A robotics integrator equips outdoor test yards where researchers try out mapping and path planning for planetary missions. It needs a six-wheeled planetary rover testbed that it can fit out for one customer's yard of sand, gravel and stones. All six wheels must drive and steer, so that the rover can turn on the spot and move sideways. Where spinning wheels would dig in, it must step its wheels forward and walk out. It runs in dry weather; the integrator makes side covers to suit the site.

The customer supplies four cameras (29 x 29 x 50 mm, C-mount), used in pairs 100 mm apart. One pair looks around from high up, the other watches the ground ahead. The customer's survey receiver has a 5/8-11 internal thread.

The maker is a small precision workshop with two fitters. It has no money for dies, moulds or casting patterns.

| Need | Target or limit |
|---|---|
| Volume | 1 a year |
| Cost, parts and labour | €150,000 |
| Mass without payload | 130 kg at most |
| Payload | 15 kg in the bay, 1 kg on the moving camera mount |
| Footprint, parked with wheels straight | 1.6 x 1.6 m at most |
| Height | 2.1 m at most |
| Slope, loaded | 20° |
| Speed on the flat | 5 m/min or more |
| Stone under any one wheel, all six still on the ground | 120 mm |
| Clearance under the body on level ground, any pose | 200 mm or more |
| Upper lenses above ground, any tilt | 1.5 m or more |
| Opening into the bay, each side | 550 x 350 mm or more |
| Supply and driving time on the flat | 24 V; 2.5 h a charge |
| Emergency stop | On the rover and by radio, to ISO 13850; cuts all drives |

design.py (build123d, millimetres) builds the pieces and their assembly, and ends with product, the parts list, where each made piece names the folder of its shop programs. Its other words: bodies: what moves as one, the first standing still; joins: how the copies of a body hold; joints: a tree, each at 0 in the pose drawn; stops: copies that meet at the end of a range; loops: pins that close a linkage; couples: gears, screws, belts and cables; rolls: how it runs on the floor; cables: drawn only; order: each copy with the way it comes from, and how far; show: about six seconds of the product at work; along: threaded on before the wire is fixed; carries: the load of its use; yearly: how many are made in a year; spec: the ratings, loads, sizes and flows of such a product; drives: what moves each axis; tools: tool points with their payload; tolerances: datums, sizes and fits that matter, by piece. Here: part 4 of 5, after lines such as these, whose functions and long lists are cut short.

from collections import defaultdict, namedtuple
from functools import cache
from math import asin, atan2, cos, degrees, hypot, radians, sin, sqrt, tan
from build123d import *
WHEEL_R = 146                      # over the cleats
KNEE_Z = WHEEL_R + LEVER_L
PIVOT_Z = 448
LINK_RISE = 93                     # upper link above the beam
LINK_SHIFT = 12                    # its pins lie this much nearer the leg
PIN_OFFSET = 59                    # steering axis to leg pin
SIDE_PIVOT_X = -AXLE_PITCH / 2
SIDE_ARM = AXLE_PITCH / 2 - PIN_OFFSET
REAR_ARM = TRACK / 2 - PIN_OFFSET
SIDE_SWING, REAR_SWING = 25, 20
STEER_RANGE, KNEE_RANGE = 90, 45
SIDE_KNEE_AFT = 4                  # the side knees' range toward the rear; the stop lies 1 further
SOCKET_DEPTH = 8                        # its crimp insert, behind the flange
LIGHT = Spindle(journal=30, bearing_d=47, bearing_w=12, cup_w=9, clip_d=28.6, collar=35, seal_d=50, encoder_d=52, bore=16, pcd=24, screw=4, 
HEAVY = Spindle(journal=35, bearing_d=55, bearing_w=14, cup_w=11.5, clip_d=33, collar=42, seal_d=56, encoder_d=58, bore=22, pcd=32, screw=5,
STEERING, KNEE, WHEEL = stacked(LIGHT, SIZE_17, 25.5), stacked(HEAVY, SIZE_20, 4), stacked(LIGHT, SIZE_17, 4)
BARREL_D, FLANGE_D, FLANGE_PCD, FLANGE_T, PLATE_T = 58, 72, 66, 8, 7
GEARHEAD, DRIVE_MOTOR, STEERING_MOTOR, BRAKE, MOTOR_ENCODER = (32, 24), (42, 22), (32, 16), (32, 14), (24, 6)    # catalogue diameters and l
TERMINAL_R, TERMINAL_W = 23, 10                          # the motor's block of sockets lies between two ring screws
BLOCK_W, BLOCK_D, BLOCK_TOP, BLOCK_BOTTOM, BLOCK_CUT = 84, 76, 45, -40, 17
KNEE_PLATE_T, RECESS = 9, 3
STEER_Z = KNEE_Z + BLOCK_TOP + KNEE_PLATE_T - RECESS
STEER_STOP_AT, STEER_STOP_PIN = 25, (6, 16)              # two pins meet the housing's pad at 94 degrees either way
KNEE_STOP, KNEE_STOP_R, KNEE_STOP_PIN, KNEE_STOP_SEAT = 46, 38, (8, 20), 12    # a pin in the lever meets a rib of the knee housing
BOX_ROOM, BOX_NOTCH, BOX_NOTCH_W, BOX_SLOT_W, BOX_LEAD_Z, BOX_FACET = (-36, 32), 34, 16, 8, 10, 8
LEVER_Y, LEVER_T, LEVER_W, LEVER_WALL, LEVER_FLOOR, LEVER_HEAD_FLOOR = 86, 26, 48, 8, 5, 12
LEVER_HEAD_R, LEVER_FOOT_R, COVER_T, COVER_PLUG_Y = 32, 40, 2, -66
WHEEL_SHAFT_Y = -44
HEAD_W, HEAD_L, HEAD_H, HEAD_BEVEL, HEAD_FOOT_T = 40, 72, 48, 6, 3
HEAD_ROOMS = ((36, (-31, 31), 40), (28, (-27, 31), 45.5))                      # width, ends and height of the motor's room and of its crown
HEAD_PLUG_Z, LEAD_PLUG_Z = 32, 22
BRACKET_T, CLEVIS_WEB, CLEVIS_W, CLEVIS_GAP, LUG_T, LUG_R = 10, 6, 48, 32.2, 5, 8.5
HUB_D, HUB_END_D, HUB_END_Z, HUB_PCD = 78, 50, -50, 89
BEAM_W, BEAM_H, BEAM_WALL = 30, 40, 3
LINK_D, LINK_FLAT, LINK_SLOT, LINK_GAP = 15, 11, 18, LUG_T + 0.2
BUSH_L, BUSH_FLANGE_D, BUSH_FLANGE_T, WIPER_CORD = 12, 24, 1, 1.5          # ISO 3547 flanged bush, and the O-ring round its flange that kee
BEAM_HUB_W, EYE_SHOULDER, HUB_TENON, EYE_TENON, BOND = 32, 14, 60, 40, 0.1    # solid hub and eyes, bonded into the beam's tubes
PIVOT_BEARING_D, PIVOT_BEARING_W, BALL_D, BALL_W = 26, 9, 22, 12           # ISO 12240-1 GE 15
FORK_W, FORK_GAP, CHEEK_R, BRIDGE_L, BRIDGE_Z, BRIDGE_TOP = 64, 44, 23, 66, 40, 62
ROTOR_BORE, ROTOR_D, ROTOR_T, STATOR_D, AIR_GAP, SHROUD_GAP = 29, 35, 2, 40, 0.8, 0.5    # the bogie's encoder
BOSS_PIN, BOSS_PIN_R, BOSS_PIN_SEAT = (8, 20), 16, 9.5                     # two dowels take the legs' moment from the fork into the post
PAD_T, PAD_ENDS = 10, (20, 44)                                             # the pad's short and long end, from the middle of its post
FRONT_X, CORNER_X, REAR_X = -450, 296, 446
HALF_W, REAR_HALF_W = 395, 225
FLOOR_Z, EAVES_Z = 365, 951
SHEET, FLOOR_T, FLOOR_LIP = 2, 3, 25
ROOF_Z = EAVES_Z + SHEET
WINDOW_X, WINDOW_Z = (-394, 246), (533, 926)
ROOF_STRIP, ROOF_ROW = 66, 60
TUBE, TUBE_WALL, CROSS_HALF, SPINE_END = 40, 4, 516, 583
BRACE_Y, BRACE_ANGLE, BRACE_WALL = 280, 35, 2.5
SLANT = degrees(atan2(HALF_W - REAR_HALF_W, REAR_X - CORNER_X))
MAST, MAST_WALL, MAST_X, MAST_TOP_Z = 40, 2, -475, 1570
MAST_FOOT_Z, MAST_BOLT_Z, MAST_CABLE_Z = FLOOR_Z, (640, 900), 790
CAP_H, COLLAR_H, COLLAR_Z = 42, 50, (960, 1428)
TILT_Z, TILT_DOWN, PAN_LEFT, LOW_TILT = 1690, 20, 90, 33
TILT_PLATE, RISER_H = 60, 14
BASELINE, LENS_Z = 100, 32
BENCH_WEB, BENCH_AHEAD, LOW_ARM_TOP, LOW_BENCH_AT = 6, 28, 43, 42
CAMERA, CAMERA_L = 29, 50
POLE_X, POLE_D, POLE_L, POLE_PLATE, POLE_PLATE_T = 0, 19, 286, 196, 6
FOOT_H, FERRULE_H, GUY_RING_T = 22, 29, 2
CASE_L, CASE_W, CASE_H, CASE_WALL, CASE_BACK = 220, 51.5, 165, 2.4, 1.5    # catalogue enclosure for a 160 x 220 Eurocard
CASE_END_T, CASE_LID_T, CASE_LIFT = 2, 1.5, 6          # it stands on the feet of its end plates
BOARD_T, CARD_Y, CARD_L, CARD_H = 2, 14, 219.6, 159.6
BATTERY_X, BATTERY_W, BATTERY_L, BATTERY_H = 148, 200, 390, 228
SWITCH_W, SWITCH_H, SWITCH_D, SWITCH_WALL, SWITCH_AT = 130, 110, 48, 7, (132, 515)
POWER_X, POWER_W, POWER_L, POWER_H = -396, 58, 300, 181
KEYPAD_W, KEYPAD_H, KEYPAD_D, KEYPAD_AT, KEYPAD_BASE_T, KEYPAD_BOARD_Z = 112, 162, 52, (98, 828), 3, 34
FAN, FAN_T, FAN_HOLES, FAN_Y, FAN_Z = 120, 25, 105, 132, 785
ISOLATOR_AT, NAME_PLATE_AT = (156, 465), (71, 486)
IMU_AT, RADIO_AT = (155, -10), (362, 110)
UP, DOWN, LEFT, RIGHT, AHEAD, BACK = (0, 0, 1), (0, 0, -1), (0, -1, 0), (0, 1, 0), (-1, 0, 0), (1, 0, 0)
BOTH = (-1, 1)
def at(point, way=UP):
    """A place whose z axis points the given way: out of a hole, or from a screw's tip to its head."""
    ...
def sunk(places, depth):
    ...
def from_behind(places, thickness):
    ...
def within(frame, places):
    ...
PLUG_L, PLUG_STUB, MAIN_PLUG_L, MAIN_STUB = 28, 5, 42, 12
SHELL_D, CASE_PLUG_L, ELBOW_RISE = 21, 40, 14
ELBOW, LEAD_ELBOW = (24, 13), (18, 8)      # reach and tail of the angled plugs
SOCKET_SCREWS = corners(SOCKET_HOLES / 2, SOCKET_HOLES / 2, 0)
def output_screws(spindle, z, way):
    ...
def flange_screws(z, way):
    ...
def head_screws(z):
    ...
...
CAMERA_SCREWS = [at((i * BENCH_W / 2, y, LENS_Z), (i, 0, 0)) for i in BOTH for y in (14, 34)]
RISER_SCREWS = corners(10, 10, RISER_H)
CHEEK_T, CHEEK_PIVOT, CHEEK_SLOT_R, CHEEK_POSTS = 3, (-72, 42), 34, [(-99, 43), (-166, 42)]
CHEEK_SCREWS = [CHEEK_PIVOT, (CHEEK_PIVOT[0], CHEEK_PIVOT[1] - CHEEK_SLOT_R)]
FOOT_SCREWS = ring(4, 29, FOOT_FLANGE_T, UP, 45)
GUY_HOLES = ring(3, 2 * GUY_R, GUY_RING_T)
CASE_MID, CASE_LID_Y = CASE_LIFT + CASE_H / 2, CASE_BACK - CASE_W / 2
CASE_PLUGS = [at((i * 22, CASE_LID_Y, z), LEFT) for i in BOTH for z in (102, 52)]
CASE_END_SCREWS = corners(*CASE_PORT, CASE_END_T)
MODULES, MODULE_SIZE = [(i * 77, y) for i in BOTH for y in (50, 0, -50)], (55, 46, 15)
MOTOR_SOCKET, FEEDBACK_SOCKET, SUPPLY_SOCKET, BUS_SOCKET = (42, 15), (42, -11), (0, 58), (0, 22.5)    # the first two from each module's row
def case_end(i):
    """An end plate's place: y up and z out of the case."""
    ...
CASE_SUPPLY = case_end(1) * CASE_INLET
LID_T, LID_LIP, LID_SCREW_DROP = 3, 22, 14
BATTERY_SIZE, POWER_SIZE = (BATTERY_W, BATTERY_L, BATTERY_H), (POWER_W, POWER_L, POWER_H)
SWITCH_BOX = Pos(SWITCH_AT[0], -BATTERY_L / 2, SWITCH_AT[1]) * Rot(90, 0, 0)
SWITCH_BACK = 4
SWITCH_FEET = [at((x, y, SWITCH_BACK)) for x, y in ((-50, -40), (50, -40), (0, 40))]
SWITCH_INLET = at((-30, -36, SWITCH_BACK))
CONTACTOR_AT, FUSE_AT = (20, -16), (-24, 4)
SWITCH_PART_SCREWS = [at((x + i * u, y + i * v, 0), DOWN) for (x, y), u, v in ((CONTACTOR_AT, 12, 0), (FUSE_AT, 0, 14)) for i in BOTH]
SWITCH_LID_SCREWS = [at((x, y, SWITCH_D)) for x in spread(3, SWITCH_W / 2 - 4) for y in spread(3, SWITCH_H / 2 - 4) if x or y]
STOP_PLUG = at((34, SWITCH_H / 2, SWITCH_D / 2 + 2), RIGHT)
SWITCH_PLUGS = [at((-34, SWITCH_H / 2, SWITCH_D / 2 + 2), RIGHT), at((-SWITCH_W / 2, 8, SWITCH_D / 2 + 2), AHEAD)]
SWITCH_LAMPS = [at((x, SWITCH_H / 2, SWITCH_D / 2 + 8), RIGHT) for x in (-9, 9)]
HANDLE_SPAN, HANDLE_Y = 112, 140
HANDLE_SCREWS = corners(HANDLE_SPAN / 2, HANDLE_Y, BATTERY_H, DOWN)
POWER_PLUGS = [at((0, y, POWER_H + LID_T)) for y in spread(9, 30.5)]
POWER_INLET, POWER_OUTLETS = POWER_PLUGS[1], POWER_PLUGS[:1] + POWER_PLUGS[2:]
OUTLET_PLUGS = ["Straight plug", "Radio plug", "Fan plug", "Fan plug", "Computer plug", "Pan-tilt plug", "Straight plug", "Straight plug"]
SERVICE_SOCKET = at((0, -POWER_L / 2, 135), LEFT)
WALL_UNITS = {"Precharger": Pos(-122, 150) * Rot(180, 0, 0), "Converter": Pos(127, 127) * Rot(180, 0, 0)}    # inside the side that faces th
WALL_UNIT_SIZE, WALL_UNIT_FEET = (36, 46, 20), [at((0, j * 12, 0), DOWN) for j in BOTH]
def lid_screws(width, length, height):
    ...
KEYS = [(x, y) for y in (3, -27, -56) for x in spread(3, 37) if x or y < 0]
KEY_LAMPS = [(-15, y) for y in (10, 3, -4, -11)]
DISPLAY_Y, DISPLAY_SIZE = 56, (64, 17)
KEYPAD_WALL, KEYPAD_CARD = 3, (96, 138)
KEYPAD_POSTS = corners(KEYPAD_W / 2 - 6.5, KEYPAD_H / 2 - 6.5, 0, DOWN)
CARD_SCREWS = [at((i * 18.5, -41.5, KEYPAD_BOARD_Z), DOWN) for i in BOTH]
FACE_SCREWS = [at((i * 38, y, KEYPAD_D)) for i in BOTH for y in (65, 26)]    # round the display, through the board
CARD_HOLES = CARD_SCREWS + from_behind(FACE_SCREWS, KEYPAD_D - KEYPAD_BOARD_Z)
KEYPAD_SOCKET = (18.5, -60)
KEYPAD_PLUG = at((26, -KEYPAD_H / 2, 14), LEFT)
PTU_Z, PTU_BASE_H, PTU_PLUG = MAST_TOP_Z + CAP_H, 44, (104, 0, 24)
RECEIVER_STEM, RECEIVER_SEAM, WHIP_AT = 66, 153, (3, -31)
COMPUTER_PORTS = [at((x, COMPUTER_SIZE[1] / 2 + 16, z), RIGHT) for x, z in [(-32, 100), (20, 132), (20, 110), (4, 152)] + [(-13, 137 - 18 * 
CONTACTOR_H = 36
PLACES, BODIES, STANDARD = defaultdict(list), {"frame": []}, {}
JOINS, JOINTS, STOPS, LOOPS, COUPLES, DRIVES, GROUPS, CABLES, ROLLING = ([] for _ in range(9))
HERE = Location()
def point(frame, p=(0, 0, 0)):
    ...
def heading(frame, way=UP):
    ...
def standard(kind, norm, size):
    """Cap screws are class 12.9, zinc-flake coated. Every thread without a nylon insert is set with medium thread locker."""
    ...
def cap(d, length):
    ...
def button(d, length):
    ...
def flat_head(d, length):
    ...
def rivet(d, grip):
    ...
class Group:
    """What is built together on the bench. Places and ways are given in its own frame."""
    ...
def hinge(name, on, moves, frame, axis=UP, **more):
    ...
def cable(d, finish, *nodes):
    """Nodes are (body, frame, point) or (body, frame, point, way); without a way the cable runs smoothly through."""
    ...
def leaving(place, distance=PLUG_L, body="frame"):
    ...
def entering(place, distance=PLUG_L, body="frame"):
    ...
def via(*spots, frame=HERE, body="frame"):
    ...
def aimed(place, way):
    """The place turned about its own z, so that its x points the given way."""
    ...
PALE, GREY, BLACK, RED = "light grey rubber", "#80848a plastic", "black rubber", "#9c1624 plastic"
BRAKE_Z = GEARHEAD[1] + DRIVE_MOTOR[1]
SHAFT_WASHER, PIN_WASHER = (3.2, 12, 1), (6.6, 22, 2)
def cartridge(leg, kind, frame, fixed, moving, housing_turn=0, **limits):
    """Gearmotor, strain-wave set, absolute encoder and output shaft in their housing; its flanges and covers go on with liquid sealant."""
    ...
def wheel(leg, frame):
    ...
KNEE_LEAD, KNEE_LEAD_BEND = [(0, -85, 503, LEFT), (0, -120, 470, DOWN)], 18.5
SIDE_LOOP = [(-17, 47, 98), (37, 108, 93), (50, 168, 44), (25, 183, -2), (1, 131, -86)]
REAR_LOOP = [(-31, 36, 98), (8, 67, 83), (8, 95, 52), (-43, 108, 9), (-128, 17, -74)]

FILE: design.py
def leg(name, frame, toward_beam):
    """toward_beam: where the bracket points, as a turn about the steering axis."""
    post, knee, lever = f"{name} post", f"{name} knee", f"{name} lever"
    steer_at, knee_at = frame * Pos(0, 0, STEER_Z), frame * Pos(0, LEVER_Y + RECESS, KNEE_Z) * Rot(90, 0, 0)
    drive_at = frame * Pos(0, WHEEL_SHAFT_Y, WHEEL_R) * Rot(-90, 0, 180)
    head = steer_at * Pos(0, 0, plate_z(STEERING) + PLATE_T)
    bracket_at = frame * Pos(0, 0, PIVOT_Z) * Rot(0, 0, toward_beam)
    block_at = frame * Pos(0, 0, KNEE_Z) * Rot(90, 0, 0)
    box_at, lever_at = block_at * Pos(0, 0, BLOCK_D / 2), frame * Pos(0, LEVER_Y, KNEE_Z) * Rot(-90, 0, 180)
    plate_at = frame * Pos(0, 0, KNEE_Z + BLOCK_TOP)
    outward, inward = heading(frame, LEFT), heading(frame, RIGHT)

    # Each cover gets its sockets on the bench; their leads are plugged onto the motor before the cover is set down.
    hood = Group(f"{name} steering head", HERE, post)
    hood.put("Steering head", head)
    head_plug, lead_plug = aimed(head * HEAD_PLUGS[0], AHEAD if name.startswith("rear") else heading(bracket_at, BACK)), aimed(head * HEAD_PLUGS[1], DOWN)
    hood.socket("Elbow plug", [head_plug])
    hood.socket("Lead plug", [lead_plug])
    turntable = Group(f"{name} knee plate", plate_at, knee)
    turntable.pin(*STEER_STOP_PIN, within(Rot(0, 0, toward_beam), STEER_STOPS[:2]), KNEE_PLATE_T, turntable.put("Knee plate"))
    top = Group(f"{name} steering unit", HERE, post)
    top.add(cartridge(name, "Steering", steer_at, post, knee, toward_beam, range=[-STEER_RANGE, STEER_RANGE]))
    top.add(hood, UP, 45)
    top.fit(cap(3, 18), within(head, head_screws(HEAD_FOOT_T)), 65)
    top.add(turntable, DOWN, 15)
    top.fit(cap(4, 14), within(plate_at, output_screws(LIGHT, 0, DOWN)), 20, knee)

    low = Group(f"{name} walking unit", HERE, knee)
    aft = KNEE_RANGE if name.startswith("rear") else SIDE_KNEE_AFT
    low.add(cartridge(name, "Knee", knee_at, knee, lever, range=[-KNEE_RANGE, aft] if name.endswith("left") else [-aft, KNEE_RANGE]))
    box = Group(f"{name} knee box", HERE, knee)
    inlet, shell = box_at * BOX_INLET, box.put("Knee box", box_at)
    JOINS.append([box.put("Lead grommet", inlet, inward, 20), shell, "glue"])
    # The lead is plugged onto the brake and laid round the motor in the open; it slips through the grommet's slit as the box goes on.
    low.add(box, outward, 40)
    low.fit(cap(3, 12), within(box_at, BOX_SCREWS), 45)
    arm = Group(f"{name} lever and neck", lever_at, lever)
    arm.pin(*KNEE_STOP_PIN, [at((0, -KNEE_STOP_R, 0), DOWN)], KNEE_STOP_SEAT, arm.put("Lever"))
    neck = Group(f"{name} neck and shield", drive_at * Pos(0, 0, plate_z(WHEEL) + PLATE_T), lever)
    neck.pin(3, 10, sunk(NECK_PINS, -NECK_L), 5, neck.put("Drive neck"))
    neck.put("Wheel shield", HERE, UP, 20)
    neck.fit(button(3, 6), SHIELD_SCREWS, 20)
    arm.add(neck, DOWN, 10)
    arm.fit(cap(3, 20), sunk(NECK_SCREWS, NECK_SCREW_SEAT), 40)
    low.add(arm, inward, 15)
    low.fit(cap(5, 16), within(lever_at, output_screws(HEAVY, LEVER_HEAD_FLOOR, UP)), 40, lever)
    low.add(cartridge(name, "Wheel", drive_at, lever, f"{name} wheel"), outward, 75)
    low.fit(cap(3, 25), within(drive_at, flange_screws(plate_z(WHEEL) - FLANGE_T, DOWN)), 110, lever)
    cover = Group(f"{name} lever cover", lever_at * Pos(0, 0, LEVER_T), lever)
    cover.clinch(3, within(COVER_PLUG, SOCKET_SCREWS), cover.put("Lever cover"))
    cover.socket("Lever plug", [aimed(COVER_PLUG, RIGHT)])
    lever_plug = cover.frame * aimed(COVER_PLUG, RIGHT)
    low.add(cover, inward, 10)
    low.fit(button(3, 8), within(lever_at, sunk(COVER_SCREWS, -COVER_T)), 12, lever)

    whole = Group(f"{name} leg", HERE, post)
    whole.add(low)
    whole.add(top, UP, 10)
    whole.fit(cap(5, 14), within(plate_at, sunk(PLATE_SCREWS, 4)), 180, knee)
    bracket = whole.put("Leg bracket", bracket_at, heading(bracket_at, BACK), 30)
    whole.fit(flat_head(5, 14), within(bracket_at, BRACKET_SCREWS[0]), 60)
    whole.fit(cap(5, 18), within(bracket_at, BRACKET_SCREWS[1]), 60)
    whole.fit(cap(4, 10), within(bracket_at * ON_PAD, FLANK_SCREWS), 20)
    link_eye = bracket_at * at((LUG_X, -LUG_T / 2, LINK_RISE), RIGHT)
    JOINS.append([whole.fit("Link bush", [link_eye], 30)[0], bracket, "press"])
    hub = frame * Pos(0, 0, WHEEL_R) * Rot(-90, 0, 180)
    whole.add(wheel(name, hub), outward, 150)
    whole.put("Hub washer", hub * Pos(0, 0, HUB_END_Z - 2), outward, 20, f"{name} wheel")
    whole.fit(cap(4, 16), within(hub, output_screws(LIGHT, HUB_END_Z - 2, DOWN)), 35, f"{name} wheel")

    # Two looms of loose cores leave the head's socket. One crosses the motor to the knee's socket. The other, 100 long, is plugged onto the steering motor
    # while the head is held tilted above it, and lies in a loop over the motor once the head is down.
    insert, top, terminal = HEAD_L / 2 - SOCKET_DEPTH, HEAD_ROOMS[1][2], MOTOR_SEAT - PLATE_T + STEERING_TERMINAL[1]
    cable(3, BLACK, *via((0, insert, HEAD_PLUG_Z + 5, LEFT), (0, 10, top - 2, LEFT), (0, -9, top - 2, LEFT), (0, -19, 33, DOWN), (0, -insert, LEAD_PLUG_Z - 1, LEFT), frame=head, body=post))
    cable(3, BLACK, *via((4, insert, HEAD_PLUG_Z + 2, LEFT), *[(*p, top - 5.3) for p in ((10.5, 11), (11, -3.5), (1, -10), (-10, -3.5), (-9, 13))],
                         (-3.5, 21, 30.5), (-2, 21, terminal, DOWN), frame=head, body=post))
    bend = [(knee, inlet * Pos(-KNEE_LEAD_BEND, 0, 1.5) * Rot(0, -turn, 0), (KNEE_LEAD_BEND, 0, 0), DOWN) for turn in (90, 60, 30, 0)]
    cable(KNEE_LEAD_D, PALE, (post, lead_plug, (LEAD_ELBOW[0], 0, ELBOW_RISE), BACK), *via(*KNEE_LEAD, frame=frame, body=post),
          *bend, (knee, inlet, (0, 0, BOX_ROOM[1] - BOX_NOTCH - 1.5), DOWN))
    brake = KNEE.motor_z + BRAKE_Z + BRAKE[1] / 2 - LEVER_Y - RECESS - BLOCK_D / 2
    cable(3.5, BLACK, *via((0, BOX_ROOM[1] - 1.5, BOX_LEAD_Z, LEFT), (4.5, 19, brake - 4.5), (20, 7.5, brake + 1.5), (21.5, -12, brake + 4.5), (TERMINAL_W / 2 - 0.5, -TERMINAL_R - BRAKE_PLUG[0] / 2, brake, AHEAD), frame=box_at, body=knee))
    cable(4, BLACK, (lever, drive_at * Pos(0, 0, WHEEL.motor_z), (0, TERMINAL_R, BRAKE_Z + BRAKE[1] / 2), RIGHT),
          *via((0, CHANNEL[0], 11, RIGHT), (11, -152, 18), (-11, -118, 12), (0, COVER_PLUG_Y - 13, LEVER_FLOOR + 2.1, RIGHT), frame=lever_at, body=lever), entering(lever_plug, -SOCKET_DEPTH, lever))
    return whole, head_plug, lever_plug


def link_pin(group, rod, x, way):
    """Its clip is pushed on from the given way."""
    group.put("Link pin", at((x, -LINK_FLAT / 2, LINK_RISE), RIGHT), LEFT, 45, rod)
    group.put(standard("E-clip", "DIN6799", "4"), aimed(at((x, LINK_FLAT / 2 + 0.1, LINK_RISE), RIGHT), -Vector(way)), way, 20, rod)

def bogie(name, frame, legs, case):
    """Beam, two upper links and two legs, hung in a fork on its post."""
    rear = name == "rear"
    kind, arm, swing = ("Rear", REAR_ARM, REAR_SWING) if rear else ("Side", SIDE_ARM, SIDE_SWING)
    body, pin_axis = f"{name} beam", Rot(-90, 0, 0)

    bar = Group(f"{name} beam with bearings", frame, body)
    hub = bar.put("Beam hub")
    for i in BOTH:
        half = Rot(0, 0, 90 - i * 90)
        tube = bar.put(f"{kind} beam", half, (i, 0, 0), HUB_TENON + 5)
        eye = bar.put("Beam eye", half * Pos(arm, 0, 0), (i, 0, 0), EYE_TENON + 5)
        JOINS.extend([[tube, hub, "glue"], [eye, tube, "glue"]])
        bar.fit(button(4, 10), within(half, beam_screws(arm)), 14)
        JOINS.extend([bar.put("Beam bush", at((i * arm, j * BEAM_W / 2, 0), (0, -j, 0)), (0, j, 0), 15), eye, "press"] for j in BOTH)
        bar.fit(standard("O-ring", "ORING", f"{BUSH_FLANGE_D}x{WIPER_CORD}"), [at((i * arm, j * (BEAM_W + CLEVIS_GAP) / 4, 0), (0, j, 0)) for j in BOTH], 5)
    for j in BOTH:
        place = at((0, j * BALL_Y, 0), (0, j, 0))
        rings = bar.copies("Pivot bearing outer ring", place) + bar.copies("Pivot bearing inner ring", place, "frame")
        bar.step(rings, (0, j, 0), 12)
        JOINS.append([rings[0], hub, "press"])
        if j < 0:
            bar.put("Inner spacer", pin_axis * Pos(0, 0, BALL_W / 2 - BALL_Y), RIGHT, 30, "frame")
    bar.fit("Cheek spacer", [at((0, j * (BALL_Y + BALL_W / 2), 0), (0, j, 0)) for j in BOTH], 10, "frame")
    encoder = bar.copies("Bogie encoder rotor", ENCODER_AT) + bar.copies("Bogie encoder stator", ENCODER_AT, "frame")
    bar.step(encoder, RIGHT, 10)
    JOINS.append([encoder[0], hub, "glue"])    # zeroed against the stop

    group = Group(f"{name} bogie", frame)
    fork = group.put("Pivot fork")
    group.pin(*BOSS_PIN, BOSS_PINS, BOSS_PIN_SEAT, fork, 15)
    stop = group.put(f"{kind} stop", HERE, DOWN, 70)
    group.fit(cap(4, 16), sunk(STOP_SCREWS, -STOP_SEAT), 75)
    lug_at = Pos(0, 0, BRIDGE_TOP)
    lug = group.put("Link lug", lug_at, UP, 10)
    group.fit(cap(4, 12), within(lug_at, LUG_SCREWS), 50)
    JOINS.extend([bush, lug, "press"] for bush in group.fit("Link bush", [at((i * LINK_SHIFT, -LUG_T / 2, LINK_RISE), RIGHT) for i in BOTH], 40))
    group.add(bar, DOWN, 50)
    group.put("Pivot pin", at((0, PIVOT_GRIP / 2, 0), LEFT), RIGHT, 75)
    group.put(standard("Washer", "DIN7349", "M10"), at((0, -PIVOT_GRIP / 2, 0), LEFT), LEFT, 15)
    group.put(standard("Thin nut", "ISO4035", "M10"), at((0, -PIVOT_GRIP / 2 - 4, 0), LEFT), LEFT, 15)
    group.fit(cap(3, 14), STATOR_SCREWS, 20)
    hinge(body, "frame", body, frame, RIGHT, range=[-swing, swing], holds_by="load")
    STOPS.extend({"joint": body, "at": i * swing, "between": [hub, stop]} for i in BOTH)

    plugs = sorted(within(case, CASE_PLUGS), key=lambda p: round((frame.inverse() * p).position.X))
    for i, leg_name in zip(BOTH, legs):
        post, rod, x = f"{leg_name} post", f"{leg_name} link", i * (arm + PIN_OFFSET)
        foot = frame * Pos(x, 0, -PIVOT_Z) * Rot(0, 0, i * 90 * rear)
        unit, head_plug, lever_plug = leg(leg_name, foot, 90 if rear else 90 + i * 90)
        middle = Pos(i * (LINK_SHIFT + arm / 2), 0, LINK_RISE)
        link_name = group.put(f"{kind} link", middle, UP, 25, rod)
        link_pin(group, rod, i * LINK_SHIFT, UP)
        group.add(unit, (i, 0, 0), 60)
        group.put("Leg pin", at((i * arm, CLEVIS_W / 2, 0), LEFT), RIGHT, 60, post)
        pin_end = [at((i * arm, -CLEVIS_W / 2, 0), LEFT)]
        group.fit("Pin washer", pin_end, 10, post)
        group.fit(button(6, 12), sunk(pin_end, -PIN_WASHER[2]), 20, post)
        link_pin(group, rod, i * (LINK_SHIFT + arm), DOWN if rear else UP)
        ties = group.put("Cable tie", [middle * Pos(u, 0, 0) for u in (spread(4, 115) if rear else spread(3, 45))], body=rod, in_place="tied")
        JOINS.extend([tie, link_name, "tie"] for tie in ties)
        hinge(f"{leg_name} pin", body, post, frame * Pos(i * arm, 0, 0), RIGHT, range=[-swing, swing])
        hinge(rod, "frame", rod, frame * Pos(i * LINK_SHIFT, 0, LINK_RISE), RIGHT, range=[-swing, swing])
        LOOPS.append({"between": [rod, post], "at": point(frame, (i * (LINK_SHIFT + arm), 0, LINK_RISE)), "axis": heading(frame, RIGHT)})
        harness(frame, i, arm, rear, leg_name, plugs[i + 1:i + 3], head_plug, lever_plug)

    stand = Group(f"{name} post with dowels", frame)
    stand.pin(6, 16, within(POST_FEET[name], POST_PINS), 9, stand.put("Pivot post" if rear else "Side post"))
    group.add(stand, RIGHT, 20)
    group.fit(cap(6, 45), sunk(BOSS_SCREWS, -BOSS_GRIP), 110)
    return group


def harness(frame, i, arm, rear, leg_name, plugs, head_plug, lever_plug):
    """Two cables from the driver case, round the post and along the link: one to the steering head, and one to the lever in a loop that lets the leg steer."""
    rod, along, leg_x = f"{leg_name} link", (i, 0, 0), i * (arm + PIN_OFFSET)
    for k, (plug, (y, z)) in enumerate(zip(sorted(plugs, key=lambda p: -p.position.Z), TIED_AT)):
        start = (frame.inverse() * plug * Pos(0, 0, CASE_PLUG_L)).position
        z += LINK_RISE
        if rear and i < 0:
            way_out = [(start.X, 92, start.Z + 4), (-62 - 12 * k, 50 + 10 * k, 62 - 22 * k), (-68, 24 + 14 * k, z - 10 - 6 * k)]
        elif rear:
            way_out = [(start.X, 92, start.Z + 4), (start.X + 22 - 14 * k, 62 - 12 * k, 76 - 26 * k), (-25, 48 - 12 * k, 112 - 14 * k), (30, 30, z + 14 - 10 * k)]
        else:
            way_out = [(start.X, 195, start.Z)] if start.X * i > 0 else [(start.X + i * 8, 195, start.Z), (i * (30 + 6 * k), 158, 32 - 40 * k)]
            way_out += [(i * (46 + 10 * k), 112, 55 - 32 * k), (i * (28 + 10 * k), 70, 88 - 14 * k), (i * 32, 32 + 9 * k, z - 3)]
        tied = [(i * (LINK_SHIFT + arm / 2 + j * (178 if rear else 50)), y, z, along) for j in BOTH]
        if k == 0:
            if rear:
                curl = [(i * (arm - 54), 34, 112, (i * 0.1, 1, 0.1)), (i * (arm - 23), 64, 117, along)]
            else:    # a bow gives the slack for the bogie's swing
                curl = [(i * (arm - 20), 6, 114, (i * 7, 3, 6)), (i * (arm - 5), 22, 126, (i * 2, 4, 1)), (i * (arm + 11), 43, 123, (i * 4, 3, -2))]
            tail = via(*curl, frame=frame, body=f"{leg_name} post") + [(f"{leg_name} post", head_plug, (ELBOW[0], 0, ELBOW_RISE), AHEAD)]
        else:
            loop, lever = [(leg_x + i * u, v, w) for u, v, w in (REAR_LOOP if rear else SIDE_LOOP)], f"{leg_name} lever"
            tail = via(*loop[:-1], frame=frame, body=f"{leg_name} post") + via(loop[-1], frame=frame, body=lever) + [(lever, lever_plug, (ELBOW[0], 0, ELBOW_RISE), AHEAD)]
        cable(CABLE_D, PALE, leaving(plug, CASE_PLUG_L), *via(*way_out, frame=frame), *via(*tied, frame=frame, body=rod), *tail)


BOGIE_LEGS = {"left": ("front left", "middle left"), "right": ("middle right", "front right"), "rear": ("rear left", "rear right")}


def chassis():
    group = Group("chassis")
    cross = group.put("Cross tube", Pos(SIDE_PIVOT_X, 0, TUBE_Z) * Rot(0, 0, 90))
    spine = group.put("Spine tube", Pos(0, 0, TUBE_Z), BACK, 20)
    JOINS.append([spine, cross, "weld"])
    for j in BOTH:
        brace = group.put("Brace tube", Pos(SPINE_START, j * BRACE_Y, TUBE_Z) * Rot(0, 0, -j * BRACE_ANGLE) * Rot(90 + j * 90, 0, 0), UP, 50)
        JOINS.extend([[brace, cross, "weld"], [brace, spine, "weld"]])
    ends = [at((SIDE_PIVOT_X, -CROSS_HALF, TUBE_Z), LEFT), at((SIDE_PIVOT_X, CROSS_HALF, TUBE_Z), RIGHT), at((SPINE_END, 0, TUBE_Z), BACK)]
    for (name, frame), end, tube in zip(BOGIES.items(), ends, (cross, cross, spine)):
        JOINS.append([group.fit("Tube cap", [end], 10)[0], tube, "weld"])
        pad = frame * POST_FEET[name] * Pos(0, 0, -PAD_T) * Rot(0, 0, 180 * (name == "rear"))    # its long end points away from the tube's cap, or from the rear wall
        JOINS.append([group.put("Post pad", pad, UP, 10), tube, "weld"])
    return group


def rail(piece, sizes, place, name):
    group = Group(name, place)
    group.clinch(4, [at((u, LEG_HOLE, 0)) for u in sizes[2]], group.put(piece))
    return group


def keypad():
    group = Group("keypad", KEYPAD * Pos(0, 0, KEYPAD_BASE_T))
    card = Group("keypad board", group.frame * Pos(0, 0, KEYPAD_BOARD_Z))
    board = card.put("Keypad board")
    for piece, spots in (("Key", KEYS), ("Key lamp", KEY_LAMPS), ("Display", [(0, DISPLAY_Y)])):
        JOINS.extend([name, board, "solder"] for name in card.put(piece, [Pos(*p, BOARD_T) for p in spots], UP, 10))
    case = group.put("Keypad case")
    JOINS.extend([name, case, "press"] for name in group.fit(standard("Insert", "INSERT", "M3x5"), KEYPAD_POSTS, 10))
    group.add(card, DOWN, 60)
    group.fit(standard("Tapping screw", "TAPPING", "2.9x9.5"), CARD_SCREWS, 50)
    group.fit(flat_head(3, 25), FACE_SCREWS, 30)
    group.fit(standard("Nut", "ISO4032", "M3"), CARD_HOLES[len(CARD_SCREWS):], 45)
    group.panel_socket("Keypad plug", KEYPAD_PLUG, KEYPAD_WALL)
    group.put("Keypad base", Pos(0, 0, -KEYPAD_BASE_T), DOWN, 10)
    group.fit(flat_head(3, 8), sunk(KEYPAD_POSTS, -KEYPAD_BASE_T), 15)
    cable(3, BLACK, leaving(group.frame * KEYPAD_PLUG, -PLUG_STUB), ("frame", group.frame, (*KEYPAD_SOCKET, KEYPAD_BOARD_Z), UP))
    return group


def body_shell(rover):
    left = Group("left wall")
    wall = left.put("Left wall")
    left.clinch(3, within(ISOLATOR, ISOLATOR_SCREWS), wall)
    left.clinch(4, within(KEYPAD, KEYPAD_SCREWS), wall)
    left.put("Name plate", Pos(NAME_PLATE_AT[0], -HALF_W, NAME_PLATE_AT[1]) * Rot(90, 0, 0), LEFT, 10)
    left.fit(rivet(2, 3), NAME_RIVETS, 10)
    right = Group("right wall")
    right.put("Right wall")
    for group, j in ((left, -1), (right, 1)):
        side = Pos(sum(WINDOW_X) / 2, j * HALF_W, 0) * Rot(0, 0, 90 + j * 90) * Pos(0, SHEET, 0)
        slant = Pos(SLANT_WALL.position.X, -j * SLANT_WALL.position.Y, 0) * Rot(0, 0, 90 + j * (90 - SLANT)) * Pos(0, SHEET, EAVES_Z)
        group.add(rail("Side rail", SIDE_RAIL, side * Pos(0, 0, EAVES_Z), f"{group.name} top rail"), UP, 30)
        group.add(rail("Slant rail", SLANT_RAIL, slant, f"{group.name} corner rail"), UP, 30)
        group.put("Sill rail", side * Pos(0, 0, WINDOW_Z[0]), (0, -j, 0), 30)
        group.put("Upright" if j < 0 else "Right upright", side * Pos(-j * WINDOW_L / 2, 0, UPRIGHT_Z) * Rot(0, j * 90, 0), (0, -j, 0), 30)
        group.fit(rivet(4, 4), SIDE_RIVETS if j < 0 else mirrored(SIDE_RIVETS), 12)
    rear = Group("rear wall")
    wall = rear.put("Rear wall")
    rear.clinch(4, [p for fan in FANS for p in within(fan, FAN_SCREWS)], wall)
    rear.add(rail("Rear rail", REAR_RAIL, REAR_WALL * Pos(0, SHEET, EAVES_Z), "rear rail"), AHEAD, 10)
    rear.fit(rivet(4, 4), REAR_RIVETS, 12)
    JOINS.append([rear.fit("Wide grommet", [REAR_GROMMET], 10)[0], wall, "snap"])
    rear.fit("Stop disc", sunk([STOP_BUTTON], STOP_DISC[2]), 10)
    rear.fit("Stop button", [STOP_BUTTON], 40)
    rear.fit("Panel nut", from_behind([STOP_BUTTON], SHEET + STOP_DISC[2]), 35)
    front = Group("front wall")
    front.put("Front wall")
    front.add(rail("Front rail", FRONT_RAIL, FRONT_WALL * Pos(0, SHEET, EAVES_Z), "front rail"), BACK, 60)
    front.fit(rivet(4, 4), FRONT_RIVETS, 12)

    rover.add(rear, UP, 620)
    rover.fit(rivet(4, 5), REAR_LIP_RIVETS, 12)
    for group, j in ((left, -1), (right, 1)):    # lowered inboard of the post's pad, then pushed home
        rover.add(group)
        rover.steps[-1]["path"] = [[0, j * 45, 0], [0, 0, 60]]
    rover.fit(rivet(4, 5), both_sides(SIDE_LIP_RIVETS), 12)
    rover.fit(rivet(4, 4), both_sides(REAR_LAP_RIVETS), 12)
    rover.add(front, AHEAD, 60)
    rover.fit(rivet(4, 5), FRONT_LIP_RIVETS, 12)
    rover.fit(rivet(4, 4), both_sides(FRONT_LAP_RIVETS), 12)

    rover.put("Fan", FANS, BACK, 20)
    rover.fit(cap(4, 30), [p for fan in FANS for p in within(fan, sunk(FAN_SCREWS, -FAN_T))], 35)
    switch = rover.copies("Isolator", ISOLATOR) + rover.copies("Isolator lever", ISOLATOR, "isolator lever")
    rover.step(switch, LEFT, 60)
    rover.fit(button(3, 10), within(ISOLATOR, sunk(ISOLATOR_SCREWS, -5)), 14)
    hinge("isolator", "frame", "isolator lever", ISOLATOR, range=[0, 90], holds_by=switch)
    rover.add(keypad(), heading(KEYPAD), 20)
    rover.fit(cap(4, 8), within(KEYPAD, sunk(KEYPAD_SCREWS, -KEYPAD_BASE_T)), 65)


def driver_case(name, frame):
    group = Group(f"{name} driver case", frame)
    card = Group(f"{name} driver board", frame * Pos(0, CARD_Y + BOARD_T, CASE_MID) * Rot(90, 0, 0))
    board = card.put("Driver board")
    JOINS.extend([module, board, "solder"] for module in card.put("Servo module", [Pos(*p, BOARD_T) for p in MODULES], UP, 10))
    # The sockets' crimped leads click in from behind and are plugged onto the board on the open bench; lid and board then slide in side by side.
    lid = Group(f"{name} case lid", frame)
    lid.clinch(3, [screw for plug in CASE_PLUGS for screw in within(plug, SOCKET_SCREWS)], lid.put("Case lid"), CASE_LID_T)
    lid.socket("Upper case plug", CASE_PLUGS[0::2])
    lid.socket("Lower case plug", CASE_PLUGS[1::2])
    group.put("Driver case")
    group.add(card, BACK, CASE_L + 5)
    group.add(lid, BACK, CASE_L + 5)
    for i, piece, foot in zip(BOTH, ("Case end", "Case inlet end"), CASE_FEET):
        plate = Group(f"{name} {piece.lower()}", frame)
        plate.clinch(4, [foot], plate.put(piece, case_end(i)), CASE_END_T)
        if i > 0:
            plate.panel_socket("Straight plug", CASE_SUPPLY, CASE_END_T)
        group.add(plate, (i, 0, 0), 40)
        group.fit(button(3, 10), within(case_end(i), CASE_END_SCREWS), 14)
    for x, y in MODULES:
        plug, i = card.frame.inverse() * frame * CASE_PLUGS[2 * (x > 0) + (y < 0)], 1 if x > 0 else -1
        for (u, v), finish in ((MOTOR_SOCKET, RED), (FEEDBACK_SOCKET, BLACK)):
            rise = y + v - plug.position.Y
            over = [(i * (u - 3), plug.position.Y + 0.6 * rise, 20, (0, 1 if rise > 0 else -1, 0))] if abs(rise) > 35 else []
            cable(3, finish, leaving(card.frame * plug, -SOCKET_DEPTH), *via(*over, (i * u, y + v, BOARD_T, DOWN), frame=card.frame))
    for (x, y), d, finish in ((SUPPLY_SOCKET, 5, RED), (BUS_SOCKET, 3, BLACK)):
        cable(d, finish, leaving(frame * CASE_SUPPLY, -PLUG_STUB), *via((70, 32, 28), (25, y + 4, 24, AHEAD), (x, y, BOARD_T, DOWN), frame=card.frame))
    return group


def case_sides(width):
    return [Plane((i * (width / 2 - SHEET), 0, 0), x_dir=(0, i, 0), z_dir=(i, 0, 0)).location for i in BOTH]


def sheet_case(kind, frame, size, sides):
    group = Group(f"{kind.lower()} case", frame)
    bottom = group.put(f"{kind} tub")
    JOINS.extend([group.fit(side, [place], 10)[0], bottom, "weld"] for side, place in zip(sides, case_sides(size[0])))
    group.clinch(4, sunk(lid_screws(*size), LID_T), bottom)
    return group, bottom

def equipment(rover):
    for name, frame in zip(BOGIES, CASES):
        rover.add(driver_case(name, frame), UP, 200)
    rover.fit(button(4, 8), sunk(FLOOR_SCREWS["cases"], -FLOOR_T), 60)
    rover.step(rover.copies("Computer", COMPUTER) + rover.copies("Computer heat sink", COMPUTER), UP, 220)
    rover.fit(button(4, 10), sunk(FLOOR_SCREWS["computer"], -FLOOR_T), 60)

    power, bottom = sheet_case("Power", POWER_BOX, POWER_SIZE, ["Power back", "Power side"])
    power.clinch(4, POWER_FEET, bottom)
    power.panel_socket("Service socket", SERVICE_SOCKET, SHEET)
    power.put("Contactor", Pos(*SECOND_CONTACTOR_AT, SHEET), UP, POWER_H + 5)    # with its leads already on
    for piece, (spot, _) in POWER_UNITS.items():
        power.put(piece, Pos(*spot, SHEET), UP, POWER_H + 5)
    power.fit(button(4, 8), UNIT_SCREWS, 12)
    for piece, unit in WALL_UNITS.items():
        place = case_sides(POWER_W)[1] * unit
        power.put(piece, place, UP, 90)
        power.fit(button(4, 8), within(place, sunk(WALL_UNIT_FEET, -SHEET)), 12)
    lid = Group("power lid", POWER_BOX)
    lid.put("Power lid")
    for piece, outlet in zip(OUTLET_PLUGS, POWER_OUTLETS):
        lid.panel_socket(piece, outlet, LID_T)
    lid.fit("Main plug", [POWER_INLET], 15)
    lid.fit("Panel nut", from_behind([POWER_INLET], LID_T), 12)
    power.add(lid, UP, 30)
    power.fit(button(4, 8), lid_screws(*POWER_SIZE), 12)
    rover.add(power, UP, 220)
    rover.fit(button(4, 8), sunk(FLOOR_SCREWS["power"], -FLOOR_T), 60)

    battery, bottom = sheet_case("Battery", BATTERY, BATTERY_SIZE, ["Battery side"] * 2)
    on_end = BATTERY.inverse() * SWITCH_BOX
    battery.clinch(4, within(on_end, sunk(SWITCH_FEET, SWITCH_BACK)), bottom)
    battery.put("Battery pack", Pos(0, 0, SHEET), UP, BATTERY_H + 5)
    battery.fit(button(6, 12), PACK_SCREWS, 16)
    lid = Group("battery lid", BATTERY)
    lid.put("Battery lid")
    lid.put("Handle", [Pos(0, j * HANDLE_Y, BATTERY_H + LID_T) for j in BOTH], UP, 10)
    lid.fit(cap(5, 12), HANDLE_SCREWS, 30)
    battery.add(lid, UP, 30)
    battery.fit(button(4, 8), lid_screws(*BATTERY_SIZE), 12)
    switches = Group("switch box", SWITCH_BOX)
    switches.put("Switch box")
    switches.put("Contactor", Pos(*CONTACTOR_AT, SWITCH_BACK), UP, 50)
    switches.put("Main fuse", Pos(*FUSE_AT, SWITCH_BACK), UP, 50)
    switches.fit(flat_head(4, 10), SWITCH_PART_SCREWS, 14)
    battery.add(switches, LEFT, 20)
    battery.fit(cap(4, 10), within(on_end, SWITCH_FEET), 60)
    JOINS.append([battery.fit("Battery grommet", [on_end * SWITCH_INLET], 60)[0], bottom, "snap"])
    battery.fit("Stop plug", [on_end * STOP_PLUG], 15)
    for piece, place in zip(("Isolator plug", "Main plug"), SWITCH_PLUGS):
        battery.fit(piece, [on_end * place], 15)
    battery.fit("Panel nut", from_behind(within(on_end, SWITCH_PLUGS), SWITCH_WALL), 8)
    battery.fit("Panel lamp", within(on_end, SWITCH_LAMPS), 20)
    battery.put("Switch lid", on_end * Pos(0, 0, SWITCH_D), LEFT, 10)
    battery.fit(button(3, 8), within(on_end, sunk(SWITCH_LID_SCREWS, -SHEET)), 12)
    rover.add(battery, UP, 260)
    rover.fit(button(6, 12), within(BATTERY, sunk(BATTERY_FEET, -SHEET)), 260)


BATTERY_PACK = (180, 320, 200)
MAST_AT = Pos(MAST_X, 0, 0)
INSIDE_FRONT = Pos(FRONT_X + SHEET, 0, 0) * Plane.YZ.location
PTU = MAST_AT * Pos(0, 0, PTU_Z)
TILT = MAST_AT * Pos(0, 0, TILT_Z) * Rot(TILT_DOWN, 0, 0)
BENCHES = {"mast": TILT * Pos(0, -BENCH_AHEAD, TILT_PLATE + RISER_H), "low": MAST_AT * Pos(0, 0, COLLAR_Z[0]) * LOW_BENCH}
CAMERA_PLACES = [Pos(i * BASELINE / 2, BENCH_WEB, LENS_Z) * Rot(90, 0, 0) for i in BOTH]


def stereo_pair(name, body):
    group = Group(f"{name} stereo pair", BENCHES[name], body)
    group.put("Stereo bench")
    group.put("Camera", CAMERA_PLACES, RIGHT, 60)
    group.fit(cap(3, 10), CAMERA_SCREWS, 20)
    group.put("Lens", sunk(CAMERA_PLACES, -BENCH_WEB), LEFT, 40)
    return group


def mast_backing(rover):
    backing = Group("mast doubler")
    backing.put("Mast doubler", INSIDE_FRONT)
    backing.put("Pan-tilt controller", CONTROLLER, BACK, 20)
    backing.fit(flat_head(4, 16), within(CONTROLLER, sunk(CONTROLLER_FEET, -DOUBLER_T)), 20)
    backing.put("Controller strap", CONTROLLER, BACK, 40)
    backing.fit(button(4, 8), within(CONTROLLER, STRAP_SCREWS), 45)
    rover.add(backing)
    rover.steps[-1]["path"] = [[60, 0, 0], [0, 0, 380]]


def mast(rover):
    head = Group("pan-tilt head")
    cap_at = MAST_AT * Pos(0, 0, MAST_TOP_Z)
    head.put("Mast cap", cap_at)
    unit = head.copies("Pan-tilt base", PTU) + head.copies("Pan body", PTU, "pan") + head.copies("Tilt bracket", TILT, "tilt")
    head.step(unit, UP, 10)
    head.fit(cap(3, 25), within(cap_at, PTU_SCREWS), 90)
    riser_at = TILT * Pos(0, 0, TILT_PLATE)
    head.put("Riser", riser_at, heading(TILT), 10, "tilt")
    head.fit(cap(4, 12), within(riser_at, sunk(RISER_SCREWS, RISER_H - 6)), 45, "tilt")
    head.add(stereo_pair("mast", "tilt"), heading(TILT), 10)
    head.fit(cap(4, 12), within(BENCHES["mast"], LEDGE_SCREWS), 70, "tilt")
    hinge("pan", "frame", "pan", PTU, range=[-160 - PAN_LEFT, 160 - PAN_LEFT])
    hinge("tilt", "pan", "tilt", TILT, BACK, range=[-30 - TILT_DOWN, 60 - TILT_DOWN])
    DRIVES.extend({"joint": joint, "by": by, "rated": 2.5, "peak": 3, "speed": 60, "brake": False} for joint, by in (("pan", unit[:2]), ("tilt", unit[1:])))    # its worms hold the head

    group = Group("mast", MAST_AT)
    tube = group.put("Mast")
    JOINS.extend([name, tube, "snap"] for name in group.fit("Wide grommet", MAST_PORTS, 10))
    for z, arm in zip(COLLAR_Z, ("Low arm", "Upper arm")):
        level = Pos(0, 0, z)
        group.put("Collar", level, BACK, 70)
        group.put(arm, level, AHEAD, 30)
        group.fit(button(4, 12), within(level, COLLAR_SCREWS), 16)
        group.fit(standard("Set screw", "ISO4026", "M6x8"), within(level, COLLAR_CLAMPS), 12)
    for j in BOTH:
        face = MAST / 2 + CHEEK_T
        group.put("Bracket cheek", level * Pos(0, j * (face - CHEEK_T / 2) + CHEEK_T / 2, 0) * Rot(90, 0, 0), (0, j, 0), 10)
        if j < 0:
            group.put("Cheek post", [level * at((x, -MAST / 2, z), RIGHT) for x, z in CHEEK_POSTS], RIGHT, 10)
        group.fit(cap(4, 10), [level * at((x, j * face, z), (0, j, 0)) for x, z in CHEEK_SCREWS + CHEEK_POSTS], 14)
    group.add(stereo_pair("low", "frame"), heading(BENCHES["low"]), 10)
    group.fit(cap(4, 12), within(MAST_AT.inverse() * BENCHES["low"], LEDGE_SCREWS), 70)
    group.add(head, UP, 40)
    group.fit(button(4, 10), CAP_SCREWS, 14)

    rover.put("Mast spacer", INSIDE_FRONT * Pos(0, 0, -SHEET - SPACER_T), AHEAD, 20)
    rover.add(group, AHEAD, 30)
    rover.fit(cap(8, 20), sunk(MAST_BOLTS, -SPACER_T - MAST_WALL), 60)
    rover.fit(cap(6, 16), sunk([MAST_FOOT_BOLT], -SPACER_T - MAST_WALL), 60)
    inlet = from_behind([MAST_CABLE_HOLE], SHEET + DOUBLER_T)[0]
    JOINS.append([rover.put("Mast grommet", inlet, path=[[60, 0, 0], [0, -480, 0]]), tube, "snap"])


POLE = Pos(POLE_X, 0, ROOF_Z + POLE_PLATE_T)
GUY_Z = FOOT_H + POLE_L + FERRULE_H
RECEIVER = POLE * Pos(0, 0, GUY_Z + GUY_RING_T)
RADIO, IMU = Pos(*RADIO_AT, ROOF_Z), Pos(*IMU_AT, ROOF_Z)


def roof(rover):
    middle = Group("roof strip")
    sheet = middle.put("Roof strip")
    middle.clinch(3, IMU_SCREWS, sheet)
    for j in BOTH:
        middle.add(rail("Roof beam", ROOF_BEAM, Pos(0, j * (ROOF_ROW + LEG_HOLE), EAVES_Z) * Rot(0, 0, 90 + j * 90), f"roof beam {j + 1}"), DOWN, 10)
    middle.fit(rivet(4, 4), ROOF_RIVETS, 12)
    JOINS.append([middle.fit("Wide grommet", [at((*RADIO_CABLE_AT, ROOF_Z))], 10)[0], sheet, "snap"])
    rover.add(middle, UP, 40)
    rover.fit(cap(4, 8), STRIP_SCREWS, 12)
    right = Group("right roof")
    right.put("Right roof")
    right.step(right.copies("Radio", RADIO) + right.copies("Radio aerial", RADIO * Pos(52.5, 0, 18)), UP, 10)
    right.fit(button(4, 8), RADIO_SCREWS, 12)
    rover.put("Left roof", HERE, UP, 40)
    rover.add(right, UP, 40)
    rover.fit(cap(4, 8), both_sides(LID_SCREWS), 12)
    rover.fit("Eye bolt", both_sides(FRONT_EYE) + REAR_EYE, 12)
    rover.put("Inertial unit", IMU, UP, 10)
    rover.fit(cap(3, 8), sunk(IMU_SCREWS, -4), 30)

    pole = Group("receiver pole", POLE)
    pole.put("Pole plate", Pos(0, 0, -POLE_PLATE_T))
    foot = pole.put("Pole foot", HERE, UP, 10)
    pole.fit(cap(3, 14), FOOT_SCREWS, 60)
    tube = pole.put("Pole", Pos(0, 0, FOOT_H), UP, 30)
    JOINS.extend([[tube, foot, "glue"], [pole.put("Pole ferrule", Pos(0, 0, FOOT_H + POLE_L), UP, 30), tube, "glue"]])
    pole.put("Guy ring", Pos(0, 0, GUY_Z), UP, 25)
    top = POLE.inverse() * RECEIVER
    pole.step(pole.copies("Receiver", top) + pole.copies("Radome", top) + pole.copies("Whip aerial", top * Pos(*WHIP_AT, RECEIVER_STEM)), UP, 25)
    rover.add(pole, UP, 10)
    rover.fit(cap(4, 14), sunk(POLE_PLATE_SCREWS, -POLE_PLATE_T), 20)
    JOINS.append([rover.fit("Pole grommet", [at((*POLE_CABLE_AT, ROOF_Z + POLE_PLATE_T))], 14)[0], sheet, "snap"])


def assemble():
    rover = Group("rover")
    rover.add(chassis())
    floor = Group("floor")
    floor.clinch(6, sunk([MAST_FOOT_BOLT], SHEET) + within(BATTERY, BATTERY_FEET), floor.put("Floor"), FLOOR_T)
    rover.add(floor, UP, 20)
    bolts = CROSS_BOLTS + SPINE_BOLTS
    rover.fit(cap(6, 55), bolts, 60)
    rover.fit("Crush sleeve", from_behind(bolts, FLOOR_T + TUBE_WALL), 55)
    rover.fit(standard("Washer", "ISO7089", "M6"), from_behind(bolts, FLOOR_T + TUBE), 20)
    rover.fit(standard("Lock nut", "ISO7040", "M6"), from_behind(bolts, FLOOR_T + TUBE + 1.6), 20)
    equipment(rover)
    body_shell(rover)
    mast_backing(rover)
    roof(rover)
    mast(rover)
    for (name, frame), case in zip(BOGIES.items(), CASES):
        rover.add(bogie(name, frame, BOGIE_LEGS[name], case))
        rover.steps[-1]["path"] = [[0, 0, 10], [120 * v for v in heading(frame, LEFT)]]
        rover.fit(cap(6, 25), within(frame * POST_FEET[name], sunk(POST_SCREWS, -PAD_T)), 60)
        ends = sunk(POST_BOLTS_AT[name], -PAD_T - TUBE)
        rover.fit("Crush sleeve", sunk(ends, CRUSH_L), 45)
        rover.fit(standard("Washer", "ISO7089", "M6"), ends, 20)
        rover.fit(cap(6, 65), sunk(ends, -1.6), 75)
    return GROUPS + rover.steps


ORDER = assemble()

def wiring():
    """The harness in the bay, up the mast and over the roof, and the pole's three guys."""
    feeds = within(POWER_BOX, POWER_PLUGS)
    inlets = [case * CASE_SUPPLY for case in CASES]
    isolated, supply = within(SWITCH_BOX, SWITCH_PLUGS)
    ports = within(COMPUTER, COMPUTER_PORTS)
    back = ports[0].position.Y

    def to_computer(port):
        return via((0, 40, 45, DOWN), (0, 0, 0, LEFT), frame=Pos(port.position))

    cable(11, GREY, leaving(feeds[0]), *via((POWER_X + 20, -165, 625), (-290, -262, 580), (-150, -300, 561), (-54, -311, 568), (-34, -319, 517)), entering(inlets[0]))
    cable(11, GREY, leaving(feeds[8]), *via((POWER_X - 4, 175, 630, RIGHT), (POWER_X - 16, 270, 550)), entering(inlets[1]))
    cable(11, GREY, leaving(feeds[1], MAIN_PLUG_L), *via((-345, -130, 645), (-270, -205, 560), (-150, -221, 520)), entering(supply, MAIN_PLUG_L))
    cable(11, GREY, leaving(feeds[7]), *via((-345, 130, 640), (-200, 215, 570), (-40, 238, 440), (230, 238, 410), (345, 140, 470)), entering(inlets[2]))
    cable(6, BLACK, leaving(feeds[5]), *via((-360, 50, 615), (-290, 110, 560), (-190, back + 50, 500)), entering(ports[0], 0.01))
    cable(5, BLACK, leaving(feeds[6]), entering(CONTROLLER * at((-6, -CONTROLLER_SIZE[1] / 2, 24), LEFT), 0.01))
    cable(11, RED, leaving(isolated, MAIN_PLUG_L), *via((60, -228, 648, AHEAD), (18, -262, 580), (50, -292, 480), (125, -292, 465)), entering(ISOLATOR, -45))    # two cores, out and back
    cable(5, BLACK, leaving(SWITCH_BOX * STOP_PLUG), *via((196, -217, 628, BACK), (310, -150, 640), (355, -30, 685)), entering(STOP_BUTTON, -32))

    def in_power_box(d, finish, *spots):
        cable(d, finish, *via(*spots, frame=POWER_BOX))

    fuses, relay, network = (Vector(*spot, SHEET + size[2]) for spot, size in POWER_UNITS.values())
    precharger, converter = (Vector(point(case_sides(POWER_W)[1] * unit, (0, 0, WALL_UNIT_SIZE[2] / 2))) for unit in WALL_UNITS.values())
    inlet, second, loom = Vector(point(POWER_INLET, (0, 0, -MAIN_STUB))), Vector(*SECOND_CONTACTOR_AT, SHEET + CONTACTOR_H), fuses.Z + 20
    for unit, d, finish, served in ((fuses, 4, RED, (0, 3, 4, 5, 6, 7, 8)), (relay, 3, GREY, (1, 2, 5)), (network, 3, BLACK, (0, 2, 5, 6, 7, 8))):
        for k, lane in zip(served, spread(len(served), d + 0.5)):
            start = POWER_PLUGS[k].position.Y
            end = unit.Y + (start - unit.Y) / 6
            cable(d, finish, leaving(feeds[k], -MAIN_STUB if k == 1 else -PLUG_STUB), *via((unit.X + lane, (start + end) / 2, loom + d), (unit.X + lane, end, unit.Z, DOWN), frame=POWER_BOX))
    in_power_box(7, RED, (*inlet + (0, 4, 0), DOWN), (*fuses + (0, -34, 0), DOWN))    # logic and minus
    in_power_box(4.5, RED, (*inlet + (-3, -5, 0), DOWN), (*second + (-6, 10, 0), DOWN))    # drives, through the second contactor
    in_power_box(4.5, RED, (*second + (-10, -6, 0), UP), (-19, -112, fuses.Z, UP), (-19, -95, loom - 3, RIGHT), (*fuses + (-19, -34, 0), DOWN))
    in_power_box(4, GREY, (*precharger + (0, 0, -WALL_UNIT_SIZE[1] / 2), DOWN), (*second + (10, 0, 0), DOWN))    # across its contact, and to its coil and mirror contact
    in_power_box(3, GREY, (*relay + (7, -20, 0), UP), (21, 0, loom, LEFT), (*precharger + (4, WALL_UNIT_SIZE[0] / 2, 0), LEFT))
    in_power_box(3, BLACK, (*point(SERVICE_SOCKET, (0, 0, -PLUG_STUB)), RIGHT), (-23, -85, fuses.Z + 6, RIGHT), (-23, 5, fuses.Z + 6, RIGHT), (*network + (-10, -20, 0), DOWN))
    for unit in (relay, network):
        in_power_box(3, RED, (unit.X * 1.3, fuses.Y + 36, fuses.Z, UP), (unit.X * 1.3, 3, fuses.Z + 11, RIGHT), (unit.X * 1.3, unit.Y - 38, unit.Z, DOWN))
    in_power_box(3, RED, (*fuses + (20, 24, 0), UP), (24.5, 20, fuses.Z + 9, RIGHT), (*converter + (5, -WALL_UNIT_SIZE[0] / 2, 8), RIGHT))
    in_power_box(3, RED, (*converter + (4, -WALL_UNIT_SIZE[0] / 2, 19), LEFT), (22, 20, loom + 12, LEFT), (16, -40, loom + 12, LEFT), (*point(POWER_PLUGS[2], (0, 0, -PLUG_STUB)), UP))

    def in_switch_box(d, finish, *spots):
        cable(d, finish, *via(*spots, frame=SWITCH_BOX))

    pack, (u, v, _) = BATTERY_PACK[1] / 2 - BATTERY_L / 2, SWITCH_INLET.position
    (loop_x, loop_y, _), (out_x, out_y, _) = (point(plug, (0, 0, -MAIN_STUB)) for plug in SWITCH_PLUGS)
    (fuse_x, fuse_y), (coil_x, coil_y), (stop_x, stop_y, stop_z) = FUSE_AT, CONTACTOR_AT, point(STOP_PLUG, (0, 0, -PLUG_STUB))
    in_switch_box(4.5, RED, (u + 2.6, v, pack, UP), (u + 2.6, v, 8, UP), (fuse_x, fuse_y - 23, 25, RIGHT))    # pack plus to the fuse
    in_switch_box(4.5, BLACK, (u - 2.6, v, pack, UP), (u - 2.6, v, 8, UP), (-39, -18, 21, RIGHT), (out_x, out_y - 4, 21, AHEAD))    # pack minus to the outlet
    in_switch_box(4.5, RED, (loop_x + 5, fuse_y + 23, 21, RIGHT), (loop_x + 3, loop_y, 21, RIGHT))    # fuse out to the isolator
    in_switch_box(4.5, RED, (loop_x + 4, loop_y, 30, LEFT), (-12, 32, 26, BACK), (coil_x - 12, 18, 22), (coil_x - 6, coil_y + 18, 22, LEFT))    # isolator back to the contactor
    in_switch_box(4.5, RED, (coil_x - 17, coil_y + 8, 34, (-1, 0.4, 0)), (-15, -2, 39), (-35, 4, 39), (out_x, out_y - 2, 31, AHEAD))    # contactor to the outlet: drives
    in_switch_box(4.5, RED, (loop_x - 5, loop_y, 25, LEFT), (-40, 26, 25, LEFT), (out_x, out_y + 5, 25, AHEAD))    # isolator to the outlet: logic
    # Every thin wire is fed from the outlet, behind the 2 A control fuse in the power case.
    for k in (-1, 0, 1):
        in_switch_box(1.5, RED, (out_x, out_y + 3 + 1.6 * k, 33, BACK), (-30, 12 + 1.6 * k, 43, BACK), (stop_x - 12, 8 + 1.6 * k, 42, BACK), (stop_x - 2.5 * k, stop_y, stop_z, RIGHT))    # the stop button's feed and its two channels
    for k, finish in enumerate((RED, BLACK, GREY, GREY)):
        in_switch_box(1.5, finish, (out_x, out_y - 7, 26 + 1.6 * k, BACK), (-38, -8, 38 + 1.6 * k), (-16, -16, 39 + 1.6 * k, BACK), (coil_x - 19, coil_y, 32 + 1.6 * k, BACK))    # coil and mirror contact
    for k, lamp in enumerate(SWITCH_LAMPS):
        for w, finish in ((-1, RED), (1, BLACK)):
            in_switch_box(1.5, finish, (*point(Pos(0, 0, w) * lamp, (0, 0, -14)), LEFT), (coil_x - 10 + 5 * k, coil_y + 16.2 + 2.1 * k, 32 + w, LEFT))

    wall_x, hole_y, hole_z = point(REAR_GROMMET)
    over_battery = lambda y, z: via((wall_x + 12, hole_y + y, hole_z + z, AHEAD), (wall_x - 14, hole_y + y, hole_z + z, AHEAD), (385, -20 + y, 590 + z), (260, 30 + y, 615 + z), (30, 60 + y, 612 + z))
    cable(6, BLACK, leaving(KEYPAD * Pos(0, 0, KEYPAD_BASE_T) * KEYPAD_PLUG), *via((405, -305, 620), (455, -220, 535), (486, -90, 527)), *over_battery(-3.5, -2),
          *via((-24, 142, 585)), *to_computer(ports[2]))
    cable(4, PALE, *via((0, -43, 11, LEFT), (40, -70, 5), frame=IMU), *via((330, -60, ROOF_Z + 4), (440, -55, ROOF_Z + 8), (478, -50, 890, DOWN), (480, -38, 600, DOWN)),
          *over_battery(3.5, 2), *via((-30, 135, 600)), *to_computer(ports[1]))
    for fan, feed, y in zip(FANS, feeds[3:5], (-30, 30)):
        for u, finish in ((-1, RED), (1, BLACK)):
            cable(2, finish, ("frame", fan, (u, 15, 0), DOWN), *via((380, y * 2 + u, 880), (280, y + u, 915, AHEAD), (-330, y + u, 915, AHEAD), (POWER_X + 10, y / 2 - 15 + u, 820, DOWN)),
                  entering(feed * Pos(0, u, 0)))
    x, y = RADIO_CABLE_AT
    cable(6, BLACK, ("frame", RADIO, (-72, 0, 16), AHEAD), *via((x + 35, y + 40, ROOF_Z + 12), (x, y, ROOF_Z + 2, DOWN), (x, y, ROOF_Z - 10, DOWN), (x - 50, y, 905, AHEAD),
                                                             (-330, -55, 905, AHEAD), (POWER_X + 4, -60, 820, DOWN)), entering(feeds[2]))
    x, y = POLE_CABLE_AT
    cable(4, PALE, ("frame", RECEIVER, (-20, 22, RECEIVER_STEM), DOWN), *via((x, y, ROOF_Z + 25, DOWN), (x, y, ROOF_Z - 15, DOWN), (-52, 120, 640)), *to_computer(ports[3]))

    def down_the_mast(port, u, v, x, y, z):
        """In at a side port, down inside the mast and through the front wall."""
        height = port.position.Z + v
        return via((u, 28, height, LEFT), (u, 16, height, LEFT), (u + x, y, height - 30, DOWN), (x - 2, y, MAST_CABLE_Z + 32 + z, DOWN), (20, y, MAST_CABLE_Z + z, BACK), (40, y, MAST_CABLE_Z + z, BACK), frame=MAST_AT)

    ferrite = via((120, 20, -26, (-24, 8, -16)), (96, 28, -42, (-24, 8, -16)), frame=PTU)
    cable(13, BLACK, *ferrite)    # moulded onto the head's cable
    cable(6, BLACK, ("frame", PTU, PTU_PLUG, BACK), *via((132, 8, 0), frame=PTU), *ferrite, *via((45, 50, -62), (4, 60, -76), frame=PTU), *down_the_mast(MAST_PORTS[0], 3.5, 0, -3, -4, 4),
          *via((-385, 35, 805)), entering(CONTROLLER * at((0, CONTROLLER_SIZE[1] / 2, 22), RIGHT), 0.01))
    for name, body, port in (("mast", "tilt", MAST_PORTS[0]), ("low", "frame", MAST_PORTS[1])):
        for i, camera in zip(BOTH, CAMERA_PLACES):
            if name == "mast":
                loop = via((i * 25 - 5, 120, 160), (-30, 100, 75), (-66, 70, 25), (-38, 56, -18), (-6, 58, -62 + 3 * i), frame=PTU)
                way_down = down_the_mast(port, -3.5, 2.5 * i, -2 + 2.5 * i, 2, -1 + 2.2 * i)
            else:
                loop = via(*([(-42, -30, 1105), (-40, 30, 1095)] if i > 0 else [(-12, 66, 1085)]), (2.5 * i, 62, 1055), frame=MAST_AT)
                way_down = down_the_mast(port, 2.5 * i, 0, 0, 2.5 * i - 1, -7)
            k = 2 * (name == "low") + (i > 0)
            cable(4, BLACK, leaving(BENCHES[name] * camera, -CAMERA_L - 12, body), *loop, *way_down, *via((-385 + 5 * k, 70 + 8 * k, 775), (-350 + 6 * k, 165, 610 - 12 * k), (-220, back + 75, 540 - 22 * k)),
                  entering(ports[4 + k], 0.01))

    for frame, case in zip(BOGIES.values(), CASES):
        plug = case * CASE_PLUGS[1]
        x, y, z = point(frame.inverse() * plug, (0, 0, CASE_PLUG_L))
        i = 1 if x > 0 else -1
        cable(3, PALE, *via((0, FORK_GAP / 2 - 2.2, -STATOR_D / 2, DOWN), (i * 14, 22, -44), (i * 48, 45, -40), (x + i * 12, 96, z - 6), frame=frame), entering(plug, CASE_PLUG_L))

    eyes = [point(eye, (0, 0, 9)) for eye in REAR_EYE + mirrored(FRONT_EYE) + FRONT_EYE]
    for hole, eye in zip(GUY_HOLES, eyes):
        cable(3, "white plastic", *via(tuple(point(POLE * Pos(0, 0, GUY_Z) * hole, (0, 0, -1))), tuple(eye)))


wiring()

if __name__ == "__main__":
    assembly = Compound(children=[
        *[place * make_drive_housing() for place in PLACES["Drive housing"]],  # Drive housing
        *[place * make_steering_housing() for place in PLACES["Steering housing"]],  # Steering housing
        *[place * make_knee_housing() for place in PLACES["Knee housing"]],  # Knee housing
        *[place * make_left_knee_housing() for place in PLACES["Left knee housing"]],  # Left knee housing
        *[place * make_right_knee_housing() for place in PLACES["Right knee housing"]],  # Right knee housing
        *[place * make_output_shaft() for place in PLACES["Output shaft"]],  # Output shaft
        *[place * make_knee_shaft() for place in PLACES["Knee shaft"]],  # Knee shaft
        *[place * make_wheel_shaft() for place in PLACES["Wheel shaft"]],  # Wheel shaft
        *[place * make_motor_plate() for place in PLACES["Motor plate"]],  # Motor plate
